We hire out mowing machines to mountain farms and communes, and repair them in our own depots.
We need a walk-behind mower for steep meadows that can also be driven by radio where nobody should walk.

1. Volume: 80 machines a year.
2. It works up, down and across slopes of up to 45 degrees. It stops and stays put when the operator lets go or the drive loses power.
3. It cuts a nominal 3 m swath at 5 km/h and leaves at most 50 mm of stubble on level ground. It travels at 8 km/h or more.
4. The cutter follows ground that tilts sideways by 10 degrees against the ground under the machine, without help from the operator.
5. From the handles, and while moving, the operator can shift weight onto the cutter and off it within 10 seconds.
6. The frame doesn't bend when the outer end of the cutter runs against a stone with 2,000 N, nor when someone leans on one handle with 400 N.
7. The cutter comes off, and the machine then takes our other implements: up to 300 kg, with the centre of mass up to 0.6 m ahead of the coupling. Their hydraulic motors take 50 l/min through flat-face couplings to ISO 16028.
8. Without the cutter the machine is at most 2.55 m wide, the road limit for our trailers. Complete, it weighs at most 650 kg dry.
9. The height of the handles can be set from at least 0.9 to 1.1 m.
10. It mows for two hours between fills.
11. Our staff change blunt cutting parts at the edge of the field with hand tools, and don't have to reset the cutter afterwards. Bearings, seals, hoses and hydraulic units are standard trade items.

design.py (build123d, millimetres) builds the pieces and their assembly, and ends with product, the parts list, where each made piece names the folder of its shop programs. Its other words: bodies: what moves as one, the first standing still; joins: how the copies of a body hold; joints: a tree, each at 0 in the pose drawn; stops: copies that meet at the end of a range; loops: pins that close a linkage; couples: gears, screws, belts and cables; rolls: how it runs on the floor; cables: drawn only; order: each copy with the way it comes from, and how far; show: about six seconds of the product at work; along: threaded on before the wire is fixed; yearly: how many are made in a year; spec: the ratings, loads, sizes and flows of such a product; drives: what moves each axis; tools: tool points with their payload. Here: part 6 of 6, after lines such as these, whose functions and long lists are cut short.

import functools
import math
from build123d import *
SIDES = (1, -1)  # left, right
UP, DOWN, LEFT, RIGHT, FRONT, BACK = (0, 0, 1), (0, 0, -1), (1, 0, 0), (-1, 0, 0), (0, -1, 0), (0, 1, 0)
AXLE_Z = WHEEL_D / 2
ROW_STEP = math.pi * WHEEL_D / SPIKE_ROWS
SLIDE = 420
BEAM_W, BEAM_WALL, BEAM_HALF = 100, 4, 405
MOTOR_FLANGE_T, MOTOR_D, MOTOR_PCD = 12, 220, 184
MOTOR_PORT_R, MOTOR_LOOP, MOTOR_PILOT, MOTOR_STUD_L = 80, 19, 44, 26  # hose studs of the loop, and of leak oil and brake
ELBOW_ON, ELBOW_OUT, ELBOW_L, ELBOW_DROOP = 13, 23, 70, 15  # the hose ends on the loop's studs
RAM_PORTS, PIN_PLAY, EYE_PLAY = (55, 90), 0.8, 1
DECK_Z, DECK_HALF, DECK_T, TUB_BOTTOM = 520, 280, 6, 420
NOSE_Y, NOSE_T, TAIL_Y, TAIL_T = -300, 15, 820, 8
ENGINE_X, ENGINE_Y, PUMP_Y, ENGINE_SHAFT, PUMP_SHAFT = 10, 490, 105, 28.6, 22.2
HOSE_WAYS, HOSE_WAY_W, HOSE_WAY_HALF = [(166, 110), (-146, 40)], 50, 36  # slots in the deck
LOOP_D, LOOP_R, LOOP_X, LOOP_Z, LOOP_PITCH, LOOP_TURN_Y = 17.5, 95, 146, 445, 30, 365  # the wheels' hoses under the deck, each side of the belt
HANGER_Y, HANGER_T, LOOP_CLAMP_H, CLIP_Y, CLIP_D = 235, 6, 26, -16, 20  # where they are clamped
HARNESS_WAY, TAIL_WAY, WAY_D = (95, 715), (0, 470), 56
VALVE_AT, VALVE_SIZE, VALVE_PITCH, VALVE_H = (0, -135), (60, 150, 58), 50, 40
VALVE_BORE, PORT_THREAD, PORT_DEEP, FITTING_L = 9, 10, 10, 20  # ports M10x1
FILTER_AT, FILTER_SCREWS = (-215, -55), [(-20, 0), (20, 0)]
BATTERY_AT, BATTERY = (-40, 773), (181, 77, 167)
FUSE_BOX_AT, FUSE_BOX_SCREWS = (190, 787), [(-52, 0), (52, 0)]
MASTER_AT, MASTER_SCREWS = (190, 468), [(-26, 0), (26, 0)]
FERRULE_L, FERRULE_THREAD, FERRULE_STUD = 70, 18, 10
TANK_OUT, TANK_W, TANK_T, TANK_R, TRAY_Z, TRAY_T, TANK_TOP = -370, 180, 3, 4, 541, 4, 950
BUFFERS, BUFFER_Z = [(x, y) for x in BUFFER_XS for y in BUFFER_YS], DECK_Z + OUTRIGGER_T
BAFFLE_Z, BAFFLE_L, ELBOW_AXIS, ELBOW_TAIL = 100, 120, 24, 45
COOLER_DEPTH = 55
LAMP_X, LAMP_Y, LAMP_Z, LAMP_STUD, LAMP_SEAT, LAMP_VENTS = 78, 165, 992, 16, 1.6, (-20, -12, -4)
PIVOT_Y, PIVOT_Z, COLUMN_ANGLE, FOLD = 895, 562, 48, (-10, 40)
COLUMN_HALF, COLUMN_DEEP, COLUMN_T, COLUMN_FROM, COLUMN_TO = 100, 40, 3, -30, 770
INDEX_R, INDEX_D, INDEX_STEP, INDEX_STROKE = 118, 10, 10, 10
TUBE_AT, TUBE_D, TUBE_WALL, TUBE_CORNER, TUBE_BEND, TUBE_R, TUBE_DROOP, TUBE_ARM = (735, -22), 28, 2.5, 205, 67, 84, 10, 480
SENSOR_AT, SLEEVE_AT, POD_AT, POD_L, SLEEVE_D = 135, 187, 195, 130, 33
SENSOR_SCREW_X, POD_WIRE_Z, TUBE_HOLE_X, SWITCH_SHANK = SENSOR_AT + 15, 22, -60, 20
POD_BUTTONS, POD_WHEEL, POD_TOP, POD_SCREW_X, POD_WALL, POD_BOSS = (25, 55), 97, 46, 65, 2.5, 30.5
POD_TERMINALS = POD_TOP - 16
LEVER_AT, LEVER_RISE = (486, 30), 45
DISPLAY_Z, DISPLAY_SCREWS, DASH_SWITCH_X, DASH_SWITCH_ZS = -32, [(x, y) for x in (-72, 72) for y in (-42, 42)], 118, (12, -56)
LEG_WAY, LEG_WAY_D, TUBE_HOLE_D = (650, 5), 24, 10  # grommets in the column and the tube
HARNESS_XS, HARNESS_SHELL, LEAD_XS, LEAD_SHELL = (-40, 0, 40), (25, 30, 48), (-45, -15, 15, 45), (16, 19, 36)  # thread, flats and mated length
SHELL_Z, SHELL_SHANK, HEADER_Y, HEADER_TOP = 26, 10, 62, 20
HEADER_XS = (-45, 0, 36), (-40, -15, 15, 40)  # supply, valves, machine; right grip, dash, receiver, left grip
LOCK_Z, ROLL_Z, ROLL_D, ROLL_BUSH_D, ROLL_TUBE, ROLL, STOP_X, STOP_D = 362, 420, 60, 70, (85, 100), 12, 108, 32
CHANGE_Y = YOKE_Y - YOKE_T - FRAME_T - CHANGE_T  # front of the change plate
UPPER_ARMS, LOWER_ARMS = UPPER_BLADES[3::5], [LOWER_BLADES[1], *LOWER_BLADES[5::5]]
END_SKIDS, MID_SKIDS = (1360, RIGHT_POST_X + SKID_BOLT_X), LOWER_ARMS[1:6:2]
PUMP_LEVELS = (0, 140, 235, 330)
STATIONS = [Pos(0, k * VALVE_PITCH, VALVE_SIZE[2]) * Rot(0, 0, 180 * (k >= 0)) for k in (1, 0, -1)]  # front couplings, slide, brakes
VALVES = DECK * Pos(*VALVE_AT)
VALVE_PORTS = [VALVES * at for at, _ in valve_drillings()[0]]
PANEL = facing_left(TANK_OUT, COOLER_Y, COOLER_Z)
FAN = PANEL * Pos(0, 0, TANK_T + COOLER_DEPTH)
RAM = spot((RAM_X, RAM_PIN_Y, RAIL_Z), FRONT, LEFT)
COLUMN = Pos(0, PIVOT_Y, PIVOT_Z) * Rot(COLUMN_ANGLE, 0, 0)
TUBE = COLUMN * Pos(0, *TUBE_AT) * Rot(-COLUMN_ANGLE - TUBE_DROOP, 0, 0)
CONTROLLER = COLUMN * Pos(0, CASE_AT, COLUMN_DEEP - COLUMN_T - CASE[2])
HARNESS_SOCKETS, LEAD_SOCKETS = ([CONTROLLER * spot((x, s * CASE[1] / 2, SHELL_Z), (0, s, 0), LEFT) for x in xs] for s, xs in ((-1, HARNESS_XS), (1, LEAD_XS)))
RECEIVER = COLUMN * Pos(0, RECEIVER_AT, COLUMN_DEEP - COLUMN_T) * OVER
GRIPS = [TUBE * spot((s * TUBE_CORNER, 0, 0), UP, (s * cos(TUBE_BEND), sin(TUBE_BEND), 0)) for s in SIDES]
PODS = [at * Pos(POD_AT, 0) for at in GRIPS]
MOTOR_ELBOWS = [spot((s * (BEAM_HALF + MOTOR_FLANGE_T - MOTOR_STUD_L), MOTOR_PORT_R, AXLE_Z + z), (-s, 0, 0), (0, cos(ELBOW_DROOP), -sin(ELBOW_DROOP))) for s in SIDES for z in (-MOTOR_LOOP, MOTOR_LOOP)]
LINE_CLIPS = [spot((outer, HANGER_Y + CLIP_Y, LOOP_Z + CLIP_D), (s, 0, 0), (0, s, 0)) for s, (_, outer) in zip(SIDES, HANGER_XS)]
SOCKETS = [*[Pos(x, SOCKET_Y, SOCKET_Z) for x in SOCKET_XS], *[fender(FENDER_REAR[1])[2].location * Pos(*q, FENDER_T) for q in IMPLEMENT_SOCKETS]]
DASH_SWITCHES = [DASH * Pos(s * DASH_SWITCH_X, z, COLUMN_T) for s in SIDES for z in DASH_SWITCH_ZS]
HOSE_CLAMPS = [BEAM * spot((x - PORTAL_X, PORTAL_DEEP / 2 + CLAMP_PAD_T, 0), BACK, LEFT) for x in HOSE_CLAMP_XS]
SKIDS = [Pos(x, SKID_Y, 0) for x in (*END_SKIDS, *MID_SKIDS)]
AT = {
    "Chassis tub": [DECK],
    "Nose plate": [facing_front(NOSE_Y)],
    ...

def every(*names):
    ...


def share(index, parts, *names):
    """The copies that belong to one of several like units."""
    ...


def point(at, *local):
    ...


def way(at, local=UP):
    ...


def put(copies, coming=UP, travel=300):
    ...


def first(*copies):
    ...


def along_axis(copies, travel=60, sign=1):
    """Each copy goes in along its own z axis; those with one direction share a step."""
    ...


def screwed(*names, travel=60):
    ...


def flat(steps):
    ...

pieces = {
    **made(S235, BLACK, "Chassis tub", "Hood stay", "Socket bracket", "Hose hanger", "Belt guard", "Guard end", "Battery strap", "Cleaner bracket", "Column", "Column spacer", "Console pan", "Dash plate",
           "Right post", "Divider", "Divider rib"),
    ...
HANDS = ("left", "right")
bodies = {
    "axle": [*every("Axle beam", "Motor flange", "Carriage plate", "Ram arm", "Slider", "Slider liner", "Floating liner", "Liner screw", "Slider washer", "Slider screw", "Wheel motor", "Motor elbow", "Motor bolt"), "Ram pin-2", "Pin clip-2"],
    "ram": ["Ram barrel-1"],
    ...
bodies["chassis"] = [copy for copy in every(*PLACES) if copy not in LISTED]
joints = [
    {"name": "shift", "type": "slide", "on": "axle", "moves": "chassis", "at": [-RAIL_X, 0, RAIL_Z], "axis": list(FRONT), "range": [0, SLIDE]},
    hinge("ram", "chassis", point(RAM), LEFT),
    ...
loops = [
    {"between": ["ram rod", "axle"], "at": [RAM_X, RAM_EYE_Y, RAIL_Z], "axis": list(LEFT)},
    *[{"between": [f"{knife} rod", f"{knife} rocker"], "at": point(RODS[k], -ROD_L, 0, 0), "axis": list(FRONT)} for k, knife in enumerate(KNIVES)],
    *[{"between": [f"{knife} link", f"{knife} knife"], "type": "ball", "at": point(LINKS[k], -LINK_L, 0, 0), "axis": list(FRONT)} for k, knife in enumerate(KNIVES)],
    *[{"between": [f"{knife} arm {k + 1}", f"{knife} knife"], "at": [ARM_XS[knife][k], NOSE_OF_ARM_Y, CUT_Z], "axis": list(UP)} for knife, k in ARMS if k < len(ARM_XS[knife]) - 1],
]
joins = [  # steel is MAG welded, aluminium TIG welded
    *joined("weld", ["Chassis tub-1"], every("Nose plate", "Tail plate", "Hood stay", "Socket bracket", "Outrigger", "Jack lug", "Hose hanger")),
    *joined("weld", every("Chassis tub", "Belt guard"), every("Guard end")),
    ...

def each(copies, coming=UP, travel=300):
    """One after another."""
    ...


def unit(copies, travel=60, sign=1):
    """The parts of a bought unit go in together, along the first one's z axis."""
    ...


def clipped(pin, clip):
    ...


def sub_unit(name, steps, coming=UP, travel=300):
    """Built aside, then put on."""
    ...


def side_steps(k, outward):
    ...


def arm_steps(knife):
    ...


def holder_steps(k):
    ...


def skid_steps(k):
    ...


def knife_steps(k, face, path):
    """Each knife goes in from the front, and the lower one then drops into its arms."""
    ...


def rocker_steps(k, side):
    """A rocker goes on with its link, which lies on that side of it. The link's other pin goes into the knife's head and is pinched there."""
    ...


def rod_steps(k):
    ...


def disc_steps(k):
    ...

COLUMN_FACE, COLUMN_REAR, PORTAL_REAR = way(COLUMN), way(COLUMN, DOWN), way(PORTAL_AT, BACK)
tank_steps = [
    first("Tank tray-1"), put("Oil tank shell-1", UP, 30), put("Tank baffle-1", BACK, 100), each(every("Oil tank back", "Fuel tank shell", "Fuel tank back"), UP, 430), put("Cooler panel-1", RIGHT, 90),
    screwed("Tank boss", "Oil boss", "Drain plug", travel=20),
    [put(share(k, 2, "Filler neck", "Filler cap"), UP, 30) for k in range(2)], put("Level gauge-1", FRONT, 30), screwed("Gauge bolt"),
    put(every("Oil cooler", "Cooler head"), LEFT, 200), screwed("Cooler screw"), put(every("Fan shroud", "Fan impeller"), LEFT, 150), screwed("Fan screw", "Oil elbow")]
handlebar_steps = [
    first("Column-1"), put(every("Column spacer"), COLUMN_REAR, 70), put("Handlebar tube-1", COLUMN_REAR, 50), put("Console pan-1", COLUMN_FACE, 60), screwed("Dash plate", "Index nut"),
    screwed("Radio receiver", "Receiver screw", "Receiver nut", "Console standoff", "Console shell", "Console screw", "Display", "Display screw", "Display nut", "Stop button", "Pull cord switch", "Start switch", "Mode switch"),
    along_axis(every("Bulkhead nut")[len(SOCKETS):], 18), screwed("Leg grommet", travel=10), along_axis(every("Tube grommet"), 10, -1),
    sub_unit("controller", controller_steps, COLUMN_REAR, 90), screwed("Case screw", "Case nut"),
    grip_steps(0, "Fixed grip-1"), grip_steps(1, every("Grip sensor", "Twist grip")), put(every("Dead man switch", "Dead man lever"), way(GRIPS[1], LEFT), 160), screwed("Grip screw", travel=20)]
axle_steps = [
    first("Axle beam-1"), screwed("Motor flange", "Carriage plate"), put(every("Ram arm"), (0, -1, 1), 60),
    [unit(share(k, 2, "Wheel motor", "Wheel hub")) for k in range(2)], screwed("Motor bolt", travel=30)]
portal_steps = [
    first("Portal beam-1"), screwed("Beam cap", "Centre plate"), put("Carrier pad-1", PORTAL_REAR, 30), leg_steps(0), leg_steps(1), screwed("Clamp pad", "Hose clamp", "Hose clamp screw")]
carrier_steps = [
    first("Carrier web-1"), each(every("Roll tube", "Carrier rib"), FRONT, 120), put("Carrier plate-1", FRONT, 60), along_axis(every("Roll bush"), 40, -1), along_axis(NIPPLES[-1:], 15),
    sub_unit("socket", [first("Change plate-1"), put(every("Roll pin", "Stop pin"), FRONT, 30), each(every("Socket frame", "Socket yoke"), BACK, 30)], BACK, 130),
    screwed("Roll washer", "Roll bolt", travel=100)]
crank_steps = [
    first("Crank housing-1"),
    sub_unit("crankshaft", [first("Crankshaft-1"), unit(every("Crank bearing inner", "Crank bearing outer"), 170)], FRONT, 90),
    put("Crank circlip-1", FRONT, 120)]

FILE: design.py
mower_steps = [
    first("Bar back-1"),
    *[skid_steps(k) for k in range(len(END_SKIDS))],
    sub_unit("left post", [first("Left foot-1"), each(every("Left post", "Post rib"), UP, 30), put("Rocker pin-1", FRONT, 30)], UP, 60),
    sub_unit("right post", [first("Right foot-1"), put("Right post-1", UP, 30)], UP, 60), screwed("Foot bolt", travel=50),
    sub_unit("portal", portal_steps, BACK, 100), screwed("Post bolt"),
    sub_unit("carrier", carrier_steps, PORTAL_REAR, 150), screwed("Pad bolt", "Centre bolt", travel=30),
    screwed("Arm holder"), put(every("Holder screw")[:2 * len(LOWER_ARMS)], UP, 50), arm_steps("lower"), screwed("Arm screw"), screwed("Arm nut", travel=11),
    *[skid_steps(k) for k in range(len(END_SKIDS), len(SKIDS))], screwed("Skid bolt"),
    [holder_steps(k) for k in range(len(UPPER_ARMS))], put(every("Holder screw")[2 * len(LOWER_ARMS):], UP, 50),
    sub_unit("crank", crank_steps, FRONT, 60), put(every("Knife motor", "Knife motor shaft"), BACK, 70), screwed("Knife motor bolt"), along_axis(share(1, 2, "Hose ferrule"), 20),
    sub_unit("head guide", [first("Head guide-1"), along_axis(every("Wear pad"), 8, -1)], UP, 80), screwed("Head guide screw", travel=40),
    knife_steps(0, UP, [[0, 0, 9], [0, -150, 0]]), rocker_steps(0, FRONT), rod_steps(0), knife_steps(1, DOWN, [[0, -150, 0]]), screwed("Stop screw", "Stop nut", travel=30),
    arm_steps("upper"), screwed("Block screw", "Arm spring", "Spring screw", travel=70),
    rocker_steps(1, BACK), rod_steps(1), screwed("End washer", "End screw"),
    sub_unit("guard", [first("Guard tube-1"), put("Guard base-1", BACK, 30), put("Guard tab-1", RIGHT, 30), put("Guard tie-1", LEFT, 30)], LEFT, 100), screwed("Guard screw", "Tie screw", travel=30),
    sub_unit("divider", [first("Divider-1"), each(every("Divider rib", "Divider pad"), LEFT, 80)], FRONT, 120), screwed("Divider screw", "Divider nut", "Rib screw", "Rib nut", travel=25),
    disc_steps(0), disc_steps(1), screwed("Bracket screw", "Bracket nut", travel=40)]

order = flat([
    first("Chassis tub-1"), put("Nose plate-1", FRONT, 30), put("Tail plate-1", BACK, 30), put(every("Column lug"), BACK, 30), put(every("Ram lug"), DOWN, 120), put(every("Hood stay", "Socket bracket", "Outrigger", "Jack lug"), UP, 30),
    put([*every("Hose hanger"), "Guard end-1"], DOWN, 30), screwed("Loop clamp", "Loop clamp screw", "Line clip", "Line clip screw", travel=35),
    [unit(share(k, len(BUFFERS), "Tank buffer", "Buffer end"), 40) for k in range(len(BUFFERS))], along_axis(share(0, 2, "Buffer nut"), 120),
    screwed("Rail", "Rail screw", "Rail nut", "Coupler", "Coupler bolt", "Deck grommet", "Hose grommet", "Tail grommet", travel=40),
    sub_unit("tanks", tank_steps, UP, 100), along_axis(share(1, 2, "Buffer nut"), 30),
    unit(every("Engine", "Engine shroud", "Engine shaft"), 450), screwed("Engine bolt"), unit(every("Pump stack", "Pump shaft"), 450), put("Pump plate-1", DOWN, 100),
    [{"put": [washer], "path": [[0, 0, 5], [s * 100, 0, 0]]} for washer, s in zip(every("Pump washer"), SIDES)], screwed("Pump bolt", travel=45),
    put(every("Engine pulley", "Engine bush"), DOWN, 80), put(every("Pump pulley", "Pump bush"), DOWN, 80), {"put": ["Belt-1"], "in_place": "wound"},
    sub_unit("jack", [first("Jack screw-1"), put("Jack nut-1", FRONT, 60)], BACK, 50),
    sub_unit("valves", [first("Valve block-1"), screwed("Hose fitting", "Port plug", travel=15), put(every("Coupling valve", "Slide valve", "Brake valve"), UP, 30), screwed("Valve screw")], UP, 100), screwed("Oil filter", "Deck screw"),
    sub_unit("silencer", [first("Silencer-1"), put("Heat shield-1", UP, 160), screwed("Shield screw")], LEFT, 100), screwed("Exhaust screw", travel=25),
    put("Battery-1", UP, 200), put("Battery strap-1", UP, 200), screwed("Strap bolt", travel=190), screwed("Fuse box", "Fuse box screw", "Master switch", "Master switch screw"),
    along_axis(every("Coupling socket")[:3], 40), along_axis(every("Bulkhead nut")[:3], 30),
    sub_unit("left fender", [first("Left fender-1"), along_axis(every("Coupling socket")[3:], 40), along_axis(every("Bulkhead nut")[3:5], 30), along_axis(share(0, 2, "Hose ferrule"), 20)], UP, 300), put("Right fender-1", (0, -1, 0.3), 300), screwed("Fender screw", "Stay screw", travel=20),
    [{"put": share(k, 2, "Stay nut"), "path": [[0, 0, -45], [s * 260, 0, 0]]} for k, s in enumerate(SIDES)],
    sub_unit("band", [first("Hood band-1"), along_axis(every("Band nut"), 20, -1), screwed("Lamp washer", travel=20), [unit(share(k, 2, "Work lamp", "Lamp lens")) for k in range(2)], screwed("Lamp nut", travel=20)], UP, 400), screwed("Cheek screw", travel=20),
    sub_unit("air cleaner", [first("Air cleaner-1"), put("Cleaner bracket-1", DOWN, 30), along_axis(share(0, 2, "Cleaner screw"), 30)], UP, 200), along_axis(share(1, 2, "Cleaner screw"), 20), put("Intake hose-1", FRONT, 40),
    sub_unit("handlebar", handlebar_steps, way(COLUMN, BACK), 250), screwed("Pivot washer", "Pivot screw", "Clamp washer", "Clamp lever", travel=40), unit(every("Index plunger", "Index pin"), 40),
    put(every("Ram barrel", "Ram rod"), DOWN, 120), clipped("Ram pin-1", "Pin clip-1"),
    *[sub_unit(f"slider {n}", [first(f"Slider-{n}"), put(every("Floating liner", "Slider liner")[n - 1], FRONT, 80), put(f"Liner screw-{n}", UP, 20)], FRONT, 360) for n in (2, 1, 4, 3)],
    sub_unit("axle", axle_steps, DOWN, 200), screwed("Slider washer", "Slider screw"), clipped("Ram pin-2", "Pin clip-2"), screwed("Motor elbow", travel=25),
    {"group": "belt guard", "steps": [first("Belt guard-1"), put("Guard end-2", UP, 100)]}, {"put": ["@belt guard"], "path": [[0, 0, -8], [0, 45, 0], [0, 0, -110]]}, screwed("Belt guard screw"),
    side_steps(0, LEFT), side_steps(1, RIGHT),
    sub_unit("mowing unit", mower_steps, UP, 240), clipped("Lock pin-1", "Pin clip-3")])


def via(body, at, local, heading):
    return [body, point(at, *local), way(at, heading)]


def riding(body, *stops):
    """Points on a body, each followed by the cable's heading there."""
    return [[body, list(at), list(heading)] for at, heading in zip(stops[::2], stops[1::2])]


def fixed(*stops):
    return riding("chassis", *stops)


def on_column(*stops):
    return [via("handlebar", COLUMN, at, heading) for at, heading in zip(stops[::2], stops[1::2])]


def cable(d, *stops, finish="black rubber"):
    return {"d": d, "finish": finish, "through": [s for stop in stops for s in (stop if isinstance(stop[0], list) else [stop])]}


def from_plug(k, aside=0, above=0):
    return via("handlebar", LEAD_SOCKETS[k], (aside, above, LEAD_SHELL[2]), UP)


def tail(socket, x, y):
    """The wires from a header's plug to the back of its socket, drawn as one"""
    return cable(2, via("handlebar", CONTROLLER, (x, y, HEADER_TOP), UP), via("handlebar", CONTROLLER, ((x + (CONTROLLER.inverse() * socket).position.X) / 2, 1.12 * y, HEADER_TOP + 18), (0, y, 0)),
                 via("handlebar", socket, (0, 0, -SHELL_SHANK), UP))


def down_the_column(k):
    """From the controller past the pivot, through the tail plate and up to the fuse box."""
    side, (x, y) = k - 1, HARNESS_WAY
    return [via("handlebar", HARNESS_SOCKETS[k], (0, 0, HARNESS_SHELL[2]), UP), *on_column((24 * side, 80, -30), (0, -1, -0.2)),
            *fixed((12 * side, TAIL_Y + 20, TAIL_WAY[1]), FRONT, (12 * side, TAIL_Y - 15, TAIL_WAY[1]), FRONT, (40 + 7 * side, 750 + 10 * side, 468), (0.8, -0.6, 0), (x + 11 * side, y + 10, DECK_Z), UP,
                   (x + 15 + 11 * side, y + 30, DECK_Z + 85), (0.35, 0.3, 0.9), (FUSE_BOX_AT[0] + 20 * side, FUSE_BOX_AT[1], DECK_Z + 62), DOWN)]


def through_the_leg(s, k):
    """Out through a grommet in the column's side."""
    y, z = LEG_WAY[0], LEG_WAY[1] + 3 - 6 * k
    return on_column((s * (62 + 5 * k), 520, z), BACK, (s * (62 + 5 * k), y - 40, z), BACK, (s * COLUMN_HALF, y, z), (s, 0, 0))


def into_the_pod(body, at):
    """Under the sleeve, round it, and up to the first button."""
    return [via(body, at, (6, 0, -POD_WIRE_Z), LEFT), via(body, at, (22, 17, -14), (0.4, 0.6, 0.7)), via(body, at, (30, 22, 6), (0.2, -0.1, 1)), via(body, at, (POD_BUTTONS[0], 3, POD_TERMINALS), (-0.2, -0.5, 0.8))]


def trunk(k):
    """A lead's place in the loom that runs forward from the fuse box, under the cylinders."""
    x, z = FUSE_BOX_AT[0] - 30 + 6 * (k % 8), DECK_Z + 8 + 6 * (k // 8)
    return fixed((x, FUSE_BOX_AT[1] - 26, z), FRONT, (x, 340, z), FRONT)


def through_the_deck(s, along, z):
    """A thin line drops through the outer half of a hose way, and turns rearward under the deck."""
    x, y = HOSE_WAYS[SIDES.index(s)]
    return fixed((x + s * 13, y + along, DECK_Z + 4), DOWN, (x + s * 18, y + along + DECK_Z + 4 - z, z), BACK)


def wheel_hose(s, k):
    """From its pump down through the deck and its clamp, and in a turn of 120 mm radius to its elbow on the wheel motor. The turn rolls back by half the slide's stroke."""
    side = SIDES.index(s)
    x, y, z = ENGINE_X + s * LOOP_X, HOSE_WAYS[side][1] - 14 + 32 * k, LOOP_Z + (k - 0.5) * LOOP_PITCH
    port, elbow = pump_port(2 + side, s, k), MOTOR_ELBOWS[2 * side + k]
    (_, port_y, port_z), (far, _, level) = port[0][1], point(elbow, ELBOW_L + 20, 0, ELBOW_OUT)
    bow = (ENGINE_X + s * (64 + LOOP_R - 5), port_y + (y - port_y) / 3, port_z - LOOP_R)
    return [*port, *fixed(bow, (0, (y - port_y) / 180, -1), (x + s, y, z + LOOP_R), DOWN, (x, y + LOOP_R, z), BACK, (x, HANGER_Y - CLIP_Y + 15, z), BACK, (x, LOOP_TURN_Y, z), BACK),
            *riding("axle", (far, LOOP_TURN_Y, level), FRONT), via("axle", elbow, (ELBOW_L, 0, ELBOW_OUT), RIGHT)]


def rolling_line(s, along, in_clip, run_x, stud):
    """Through the deck and the clip, round inside the wheel's hoses, and forward again to the wheel motor."""
    x, _, z = point(LINE_CLIPS[SIDES.index(s)], 0, in_clip[1] - CLIP_D, CLIP_D / 2 + 2 + in_clip[0])
    tip, level, turn = s * (BEAM_HALF + MOTOR_FLANGE_T - (MOTOR_STUD_L if stud else 0)), AXLE_Z + stud, LOOP_TURN_Y - 25
    low = AXLE_Z - 64 + stud / 4
    return [*through_the_deck(s, along, z), *fixed((x, HANGER_Y + CLIP_Y + 8, z), BACK, (x, turn, z), BACK),
            *riding("axle", (s * run_x, turn, low), FRONT, (s * run_x, 145, level - (level - low) / 5), (0, -1, (level - low) / 250), (s * 305, MOTOR_PORT_R, level), (s, 0, 0), (tip, MOTOR_PORT_R, level), (s, 0, 0))]


def pump_port(level, s, k):
    return fixed((ENGINE_X + s * (70 if level == 1 else 64), PUMP_Y + 52 * k - 26, DECK_Z + PUMP_LEVELS[level] - 19), (s, 0, 0))


def from_fitting(k):
    return via("chassis", VALVE_PORTS[k], (0, 0, FITTING_L), UP)


def to_fitting(k):
    return via("chassis", VALVE_PORTS[k], (0, 0, FITTING_L), DOWN)


def to_socket(k):
    return via("chassis", SOCKETS[k], (0, 0, -26), UP)


def implement_hose(k):
    """Arches forward from its coupling, follows the beam and drops along the left leg."""
    return [via("chassis", AT["Hose ferrule"][k], (0, 0, FERRULE_L), UP), *fixed((205 + 80 * k, -380 + 65 * k, 870 + 20 * k), (0.7 - 0.5 * k, -0.7 - 0.3 * k, 0.1), (285 + 25 * k, -440 + 40 * k, 750), (0.2, 0, -1)),
            via("portal", HOSE_CLAMPS[0], (-170, 40 * k - 20, 18), LEFT), *[via("portal", at, (x, 40 * k - 20, 18), LEFT) for at in HOSE_CLAMPS for x in (-20, 20)],
            *riding("portal", (1302 - 30 * k, -410 + 25 * k, 495 - 15 * k), (0.1, -0.1, -1), (1285 - 10 * k, -495, 420 - 35 * k), (-0.2, -1, -0.1), (1252 + 6 * k, -690 + 30 * k, 392 - 40 * k), (0.05, -1, -0.4)),
            via("portal", AT["Hose ferrule"][2 + k], (0, 0, FERRULE_L), DOWN)]


# Supply: 12 V from the 22 Ah battery and the engine's 20 A alternator, through the master switch and, but for the starter, a fuse each.
#   12 V, 2 A     key switch, by the machine harness and the dash lead. At run it holds the main relay in the fuse box, which feeds all
#                 that follows: with the key off or out, the engine stops and nothing draws current
#   12 V, 150 A   starter, on its own 25 mm2 cable; the controller closes its relay on the key's signal, if grip and tool are in neutral
#   12 V, 15 A    engine control unit and fuel pump, on the engine lead, by a relay that the stop button and the pull cord hold
#   12 V, 10 A    fan: two relays in the fuse box, switched and reversed by the controller
#   12 V, 2 A     work lamps: a relay in the fuse box, switched by the controller
#   12 V, 15 A    controller, on the supply cable (2 x 2.5 mm2). It has resettable fuses for what goes on thin leads: stop loop 0.75 A,
#                 display and receiver 1.1 A, relay coils 1.1 A, and the 5 V of grip, thumbwheels and sensors 0.35 A
# The valve harness (18 x 0.5 mm2) and the loom reach six pump solenoids (1.2 A), two each of the slide's and the couplings' valves
# (1.5 A) and the brake valve (1.5 A). Each has a low-side output of its own, and of a pair only one is on: 8.1 A at most. Each pair,
# and the brake valve, also has a short-circuit-proof high-side switch that measures its current: the controller regulates that current,
# and opens switch and stop relay if it isn't the one asked for. It opens the brakes only while the machine is told to move.
# The switches' plus comes through two relays in series, both read back. Their coils run through the stop button and the pull cord to
# the selector, which hands the loop either to the dead-man lever or to the receiver's stop relay, never to both; the processor can
# open the second relay. When one drops, the pumps centre, the knives and the front couplings stop, and the spring brakes close.
# Machine harness (16 x 0.35 mm2): relays, key, wheel pulses, oil temperature, and CAN to the engine control unit. Grip and thumbwheels,
# with two opposed channels each, and the buttons come by the grip leads, which carry 5 V only; the dead-man lever has a lead of its
# own from the dash plug. Display and receiver share a CAN lead.
# Oil: three closed loops, 27 l/min to each wheel in DN10 hose (EN 857 2SC, 330 bar, least bend radius 90) and up to 61 l/min to the
# implement in DN12 (45 for this bar), are topped up by the charge pump through the filter. Its 25 bar also hold the brakes open,
# whatever the slide does. The auxiliary pump's 5.6 l/min run through the couplings' valve and the slide's in turn, and back without
# pressure while both are centred; the couplings are then shut.
# Both pumps draw 21 l/min through a 19 mm bore, at 1.2 m/s. Leak and return oil gather in the pump case and go back through the cooler.
SOLENOIDS = [(ENGINE_X + x, PUMP_Y - 80, DECK_Z + z + 59) for z in (18, *PUMP_LEVELS[1:3]) for x in (-20, 20)]
BATTERY_POLES = [(BATTERY_AT[0] + s * 70, BATTERY_AT[1] - 24, DECK_Z + BATTERY[2] + 10) for s in SIDES]
MASTER_POLES = [(MASTER_AT[0] + x, TAIL_Y + TAIL_T - 45, MASTER_AT[1] + z) for x, z in ((-7, 7), (7, 0), (0, -9))]
PUMP_TOP, RED = DECK_Z + PUMP_LEVELS[3] + 20, "#c0281e rubber"
RAM_HOSE_RUNS = [((190, 200, 496), BACK, (190, 590, 498), BACK, (125, 655, 498), RIGHT, (-70, 655, 498), RIGHT),  # over the wheels' hoses, and behind the belt guard's way out
                 ((-170, 200, 498), BACK, (-168, 520, 500), BACK, (-135, 630, 496), (0.1, 1, -0.2))]
cables = [
    cable(9, fixed(BATTERY_POLES[0], (1, 0, 0.9), (92, 722, 640), DOWN, (95, 712, 510), DOWN, (150, 722, 474), LEFT, MASTER_POLES[0], BACK), finish=RED),
    cable(9, fixed(MASTER_POLES[1], FRONT, (150, 690, 462), RIGHT, (105, 702, 520), UP, (140, 706, 568), LEFT, (FUSE_BOX_AT[0] - 10, FUSE_BOX_AT[1] - 26, 556), BACK), finish=RED),
    cable(9, fixed(MASTER_POLES[2], FRONT, (135, 700, 445), RIGHT, (83, 704, 515), UP, (30, 690, 556), RIGHT, (-138, 590, 560), FRONT, (-160, 400, 640), (0, -0.8, 0.6), (-118, 358, 680), LEFT), finish=RED),
    cable(9, fixed(BATTERY_POLES[1], (0, -1, 0.6), (0, 618, 720), FRONT)),
    *[cable(d, down_the_column(k)) for k, d in enumerate((8, 11, 9))],  # supply, valve harness, machine harness
    *[tail(socket, x, s * HEADER_Y) for s, sockets, xs in zip((-1, 1), (HARNESS_SOCKETS, LEAD_SOCKETS), HEADER_XS) for socket, x in zip(sockets, xs)],
    cable(8, fixed((FUSE_BOX_AT[0] + 25, FUSE_BOX_AT[1] - 26, 550), FRONT, (210, 560, 550), FRONT, (ENGINE_X + 128, ENGINE_Y, 555), RIGHT)),  # engine lead
    *[cable(5, trunk(k), fixed((112, 225, 560), (-0.2, -0.8, 0.5), (96, 180, z + 32), (0, -1, 0.3), (92, 60, z + 32), FRONT, (x + 25, y + 4, z + 24), RIGHT, (x, y, z), DOWN)) for k, (x, y, z) in enumerate(SOLENOIDS)],
    *[cable(5, trunk(6 + k), fixed((205 + 6 * k, 200, 545), (0, -1, 0.2), (200, 30, 570 + 6 * k), (-0.5, -1, 0.2), (105, -30, 655), (-0.3, -0.8, 0.4), (35, VALVE_AT[1] + at.position.Y + 12, 664), (-1, -0.5, 0)),
            via("chassis", VALVES * at, (0, 0, VALVE_H + 14), DOWN)) for k, at in enumerate(STATIONS)],
    *[cable(5, trunk(9 + k), fixed((110, 245, 570), (-0.4, -0.4, 0.8), (s * 60, 215, 830), UP, (s * LAMP_X, LAMP_Y, LAMP_Z + LAMP_SEAT - LAMP_STUD), UP)) for k, s in enumerate(SIDES)],
    cable(6, trunk(11), fixed((100, 285, 540), RIGHT, (-120, 280, 620), (-0.7, 0, 0.7), point(FAN, 0, 0, 84), RIGHT)),
    cable(5, trunk(12), fixed((100, 262, 535), RIGHT, (-40, 255, 535), RIGHT, (-100, 150, 535), FRONT, (-100, -10, 535), FRONT, (FILTER_AT[0] + 38, FILTER_AT[1] - 20, 535), RIGHT)),  # oil temperature
    cable(5, trunk(13), fixed((182, 200, 560), FRONT), rolling_line(1, 30, (7, 1.5), 250, 0)),  # wheel pulses
    cable(5, trunk(14), fixed((100, 270, 545), RIGHT, (-40, 262, 545), RIGHT, (-118, 160, 548), FRONT, (-152, 100, 550), (-0.5, -1, 0)), rolling_line(-1, 30, (7, 1.5), 250, 0)),
    cable(4, from_plug(2), via("handlebar", RECEIVER, (15, 45, 16), FRONT)),
    cable(4, via("handlebar", RECEIVER, (0, -45, 16), FRONT), on_column((0, 715, 15), BACK), via("handlebar", AT["Display"][0], (0, 38, -16), UP)),

    *[cable(4, from_plug(1, 2.1 * s), through_the_leg(s, 0), on_column((s * 122, 700, 10), BACK), via("handlebar", DASH_SWITCHES[1 + s], (0, 3, -SWITCH_SHANK), UP)) for s in SIDES],
    *[cable(4, via("handlebar", a, (0, -3, -SWITCH_SHANK), DOWN), on_column((s * DASH_SWITCH_X, 705, TUBE_AT[1]), DOWN), via("handlebar", b, (0, 0, -SWITCH_SHANK), UP))
      for s, a, b in zip((-1, 1), DASH_SWITCHES[::2], DASH_SWITCHES[1::2])],
    *[cable(4, from_plug(3 - 3 * k), through_the_leg(s, 1), on_column((s * 140, 680, -10), (s * 0.6, 0.8, -0.3)), via("handlebar", TUBE, (s * 185, -14, -16), (s, 0.4, 0)), via("handlebar", GRIPS[k], (70, 0, -20), LEFT), end)
      for k, (s, end) in enumerate(zip(SIDES, (into_the_pod("handlebar", PODS[0]), via("handlebar", GRIPS[1], (SENSOR_AT, 0, -POD_WIRE_Z), LEFT))))],
    cable(4, via("grip", GRIPS[1], (SLEEVE_AT, 0, -POD_WIRE_Z), LEFT), into_the_pod("grip", PODS[1])),  # past the grip's clock spring
    *[cable(2, via(body, at, (a + 3, 0, POD_TERMINALS), (1, 0, -1)), via(body, at, (b - 3, 0, POD_TERMINALS), (1, 0, 1)))
      for body, at in zip(("handlebar", "grip"), PODS) for a, b in zip(POD_BUTTONS, (POD_BUTTONS[1], POD_WHEEL))],
    # the dead-man lever's lead takes the grip's turn as a twist over the tube's length, and loops from the grip's end to the switch
    cable(3, from_plug(1, 0, 3.2), on_column((-45, 540, -8), (-0.2, 1, 0), (-58, 660, -8), BACK), via("handlebar", TUBE, (TUBE_HOLE_X, -TUBE_D / 2 + 3, 0), BACK), via("handlebar", TUBE, (TUBE_HOLE_X - 16, 3, 0), RIGHT),
          via("handlebar", TUBE, (-145, 0, 0), RIGHT), via("handlebar", GRIPS[1], (60, 0, 0), LEFT),
          *[via("grip", GRIPS[1], (x, y, 0), heading) for x, y, heading in ((TUBE_ARM, 0, LEFT), (TUBE_ARM + 20, 0, LEFT), (TUBE_ARM + 20, 20, RIGHT), (LEVER_AT[0] + 10, 20, RIGHT))]),
    # hoses; the fittings at the pumps, the ram, the filter and the cooler are left out
    *[cable(LOOP_D, wheel_hose(s, k)) for s in SIDES for k in range(2)],
    cable(24, pump_port(1, 1, 0), fixed((185, 62, 641), (1, -0.45, -0.05), (240, -20, 628), (0, -1, -0.05)), to_socket(4)),
    cable(24, pump_port(1, 1, 1), fixed((146, 55, 606), (0.1, -1, -0.3), (115, -100, 592), (-0.1, -1, 0)), to_socket(3)),
    *[cable(24, implement_hose(k)) for k in range(2)],
    *[cable(10, from_fitting(5 + k), fixed((s * 115, -85, 572), (s * 0.3, 1, 0), (s * 152, -20 + 5 * s, 562), (s * 0.3, 1, 0)), through_the_deck(s, -32, 490),
            fixed(*run), via("ram", RAM, (36, 0, RAM_PORTS[k]), RIGHT)) for k, (s, run) in enumerate(zip(SIDES, RAM_HOSE_RUNS))],
    *[cable(8, from_fitting(7 + k), fixed((s * 104, -150, 560), (s * 0.3, 1, 0), (s * 150, -40, 578), (s * 0.1, 1, 0.1), (HOSE_WAYS[k][0] + s * 13, HOSE_WAYS[k][1] - 45, 578), BACK), rolling_line(s, 10, (0, 5.5), 262, -MOTOR_PILOT))
      for k, s in enumerate(SIDES)],  # brake release
    *[cable(10, fixed((ENGINE_X + s * 56, 122 - 52 * k, 590), (s, 0, 0), (s * 140, HOSE_WAYS[k][1] + 14 - 6 * k, 585), (s, 0, -0.2)), rolling_line(s, -12, (0, -4.5), 238, MOTOR_PILOT)) for k, s in enumerate(SIDES)],  # leak oil from the wheel motors
    *[cable(10, from_fitting(3 + k), fixed((s * 92, -125, 540), (s * 0.3, -1, -0.3), (s * 108, -225, 530), (-s * 0.2, -1, 0), (s * 76, -262, 540), (-s, -0.3, 0.3)), to_socket(1 + s)) for k, s in enumerate(SIDES)],
    cable(10, via("chassis", SOCKETS[1], (0, 0, -26), DOWN), fixed((38, -240, 530), (1, 0.8, 0), (62, -170, 530), BACK, (55, -20, 535), BACK, (ENGINE_X + 30, PUMP_Y - 56, 550), BACK)),  # leak oil from the implement
    cable(28, via("chassis", AT["Oil elbow"][0], (0, ELBOW_TAIL, ELBOW_AXIS), BACK), fixed((-152, 140, 745), (0.15, 0.2, 1), (-112, 150, 845), (0.7, -0.2, 0.7), (ENGINE_X - 32, PUMP_Y + 12, PUMP_TOP + 8), (1, -0.4, 0))),  # suction
    cable(16, fixed((ENGINE_X, PUMP_Y - 34, PUMP_TOP), FRONT, (-55, -15, 760), (-0.4, -0.2, -1), (-78, -32, 610), (-0.1, -0.1, -1), (-135, -44, 541), (-1, -0.1, -0.1), (FILTER_AT[0] + 38, FILTER_AT[1] + 8, 540), RIGHT)),  # charge oil
    cable(16, fixed((FILTER_AT[0] + 15, FILTER_AT[1] - 34, 548), FRONT, (-150, -135, 590), (1, 0.2, 0.4), (-116, -62, 638), (0.4, 1, 0.2), (ENGINE_X - 45, PUMP_Y - 56, 641), BACK)),
    cable(10, fixed((FILTER_AT[0] - 12, FILTER_AT[1] - 34, 538), FRONT, (-150, -185, 546), (1, -0.4, 0)), to_fitting(2)),  # charge oil for the brakes
    cable(10, from_fitting(1), fixed((ENGINE_X - 4, PUMP_Y - 56, 550), BACK)),  # return to the pump case
    cable(10, fixed((ENGINE_X + 24, PUMP_Y - 24, PUMP_TOP), (1, -1, 0), (62, -5, 790), (0, -0.3, -1), (35, -18, 640), (-0.3, 0.2, -1), (2, -8, 590), (-0.1, 0, -1)), to_fitting(0)),  # from the auxiliary pump
    cable(14, via("chassis", PANEL, (-52, 234, TANK_T + 42), RIGHT), fixed((-280, 215, 968), (0.8, -0.4, -0.2), (-225, 203, 900), (0.3, 0, -1), (-150, 205, 800), (1, 0, -0.5), (ENGINE_X - 10, PUMP_Y + 50, 780), FRONT), finish="stainless steel"),  # to the cooler
    cable(24, via("chassis", PANEL, (-112, -165, TANK_T + COOLER_DEPTH), UP), fixed((-205, 235, 565), (0.8, 0.6, 0), (-150, 310, 630), (0, 0.1, 1)), via("chassis", AT["Oil elbow"][1], (0, ELBOW_TAIL, ELBOW_AXIS), FRONT)),
    cable(8, via("chassis", AT["Tank boss"][2], (0, 0, 6), UP), fixed((ENGINE_X - 118, ENGINE_Y - 20, 640), LEFT)),  # fuel
]

product = {
    "name": "Steep-slope mower with portal cutter bar",
    "yearly": 80,
    "pieces": pieces,
    "bodies": bodies,
    "joins": joins,
    "joints": joints,
    "loops": loops,
    "stops": [*[{"joint": "shift", "at": at, "between": ["Ram rod-1", "Ram barrel-1"]} for at in (0, SLIDE)],
              *[{"joint": "index", "at": at, "between": ["Index pin-1", "Index plunger-1"]} for at in (0, INDEX_STROKE)],
              *[{"joint": "portal", "at": s * ROLL, "between": ["Carrier web-1", "Stop pin-1"]} for s in SIDES],
              *[{"joint": "handlebar", "at": at, "between": ["Clamp lever-1", "Column lug-1"]} for at in FOLD]],
    "couples": [{"follows": "pumps", "drive": "engine", "between": ["Pump pulley-1", "Engine pulley-1"], "belt": "Belt-1"}],
    "rolls": {"along": list(FRONT), "wheels": [[f"{hand} wheel", *share(k, 2, "Spike tip")] for k, hand in enumerate(HANDS)]},
    "drives": [
        # 440 cm3 at 160 and 250 bar; 60 rpm is 8.2 km/h
        *[{"joint": f"{hand} wheel", "by": share(k, 2, "Wheel motor", "Wheel hub"), "rated": 990, "peak": 1595, "speed": 362, "brake": True} for k, hand in enumerate(HANDS)],
        # the rod side, 876 mm2, at 100 and 140 bar; the brake is the cylinder's pilot check valves
        {"joint": "shift", "by": ["Ram barrel-1", "Ram rod-1"], "rated": 8000, "peak": 12000, "speed": 75, "brake": True},
        # 50 cm3 at 140 and 175 bar; 45 l/min give 900 rpm
        {"joint": "crank", "by": ["Knife motor-1", "Knife motor shaft-1"], "rated": 95, "peak": 120, "speed": 5400},
        {"joint": "engine", "by": ["Engine-1", "Engine shaft-1"], "rated": 68, "peak": 75, "speed": 21600},
        {"joint": "fan", "by": ["Fan shroud-1", "Fan impeller-1"], "rated": 0.2, "peak": 0.4, "speed": 18000},
    ],
    "tools": [{"on": "Coupler-1", "at": [0, CHANGE_Y, ROLL_Z], "payload_kg": 300}],
    "order": order,
    "cables": cables,
    "show": [
        {"move": {"portal": 0, "engine": 720, "fan": 720, "dead man": 42, "grip": 20}, "seconds": 0.6},
        {"move": {"portal": 0, "roll": round(10 * ROW_STEP, 1), "crank": 1800, "engine": 2880, "fan": 2880, "left disc": 280, "right disc": -280}, "seconds": 2.2, "steady": True},
        {"move": {"portal": 0, "shift": SLIDE, "grip": 0, "crank": 2880, "engine": 4320, "fan": 4320}, "seconds": 1.3, "steady": True},
        {"move": {"portal": 0, "shift": 0, "grip": -10, "engine": 5400, "fan": 5400}, "seconds": 1},
        {"move": {"portal": 0, "roll": round(6 * ROW_STEP, 1), "engine": 6120, "fan": 6120}, "seconds": 0.8},
        {"move": {"portal": 0, "grip": 0, "dead man": 0, "index": INDEX_STROKE}, "seconds": 0.3},
        {"move": {"portal": 0, "handlebar": 3 * INDEX_STEP}, "seconds": 0.6},
        {"move": {"portal": 0, "index": 0}, "seconds": 0.2},
    ],
    "spec": {"grams": 595000,
             "volts": 12,
             "loads": [*[{"joint": f"{hand} wheel", "newton_metres": 900} for hand in HANDS], {"joint": "crank", "newton_metres": 95},
                       {"on": "Right post-1", "newtons": 2000, "way": list(BACK)},  # the bar's end runs against a stone
                       {"on": "Handlebar tube-1", "newtons": 400, "way": list(DOWN), "at": point(GRIPS[0], SLEEVE_AT, 0, 0)}]},
}
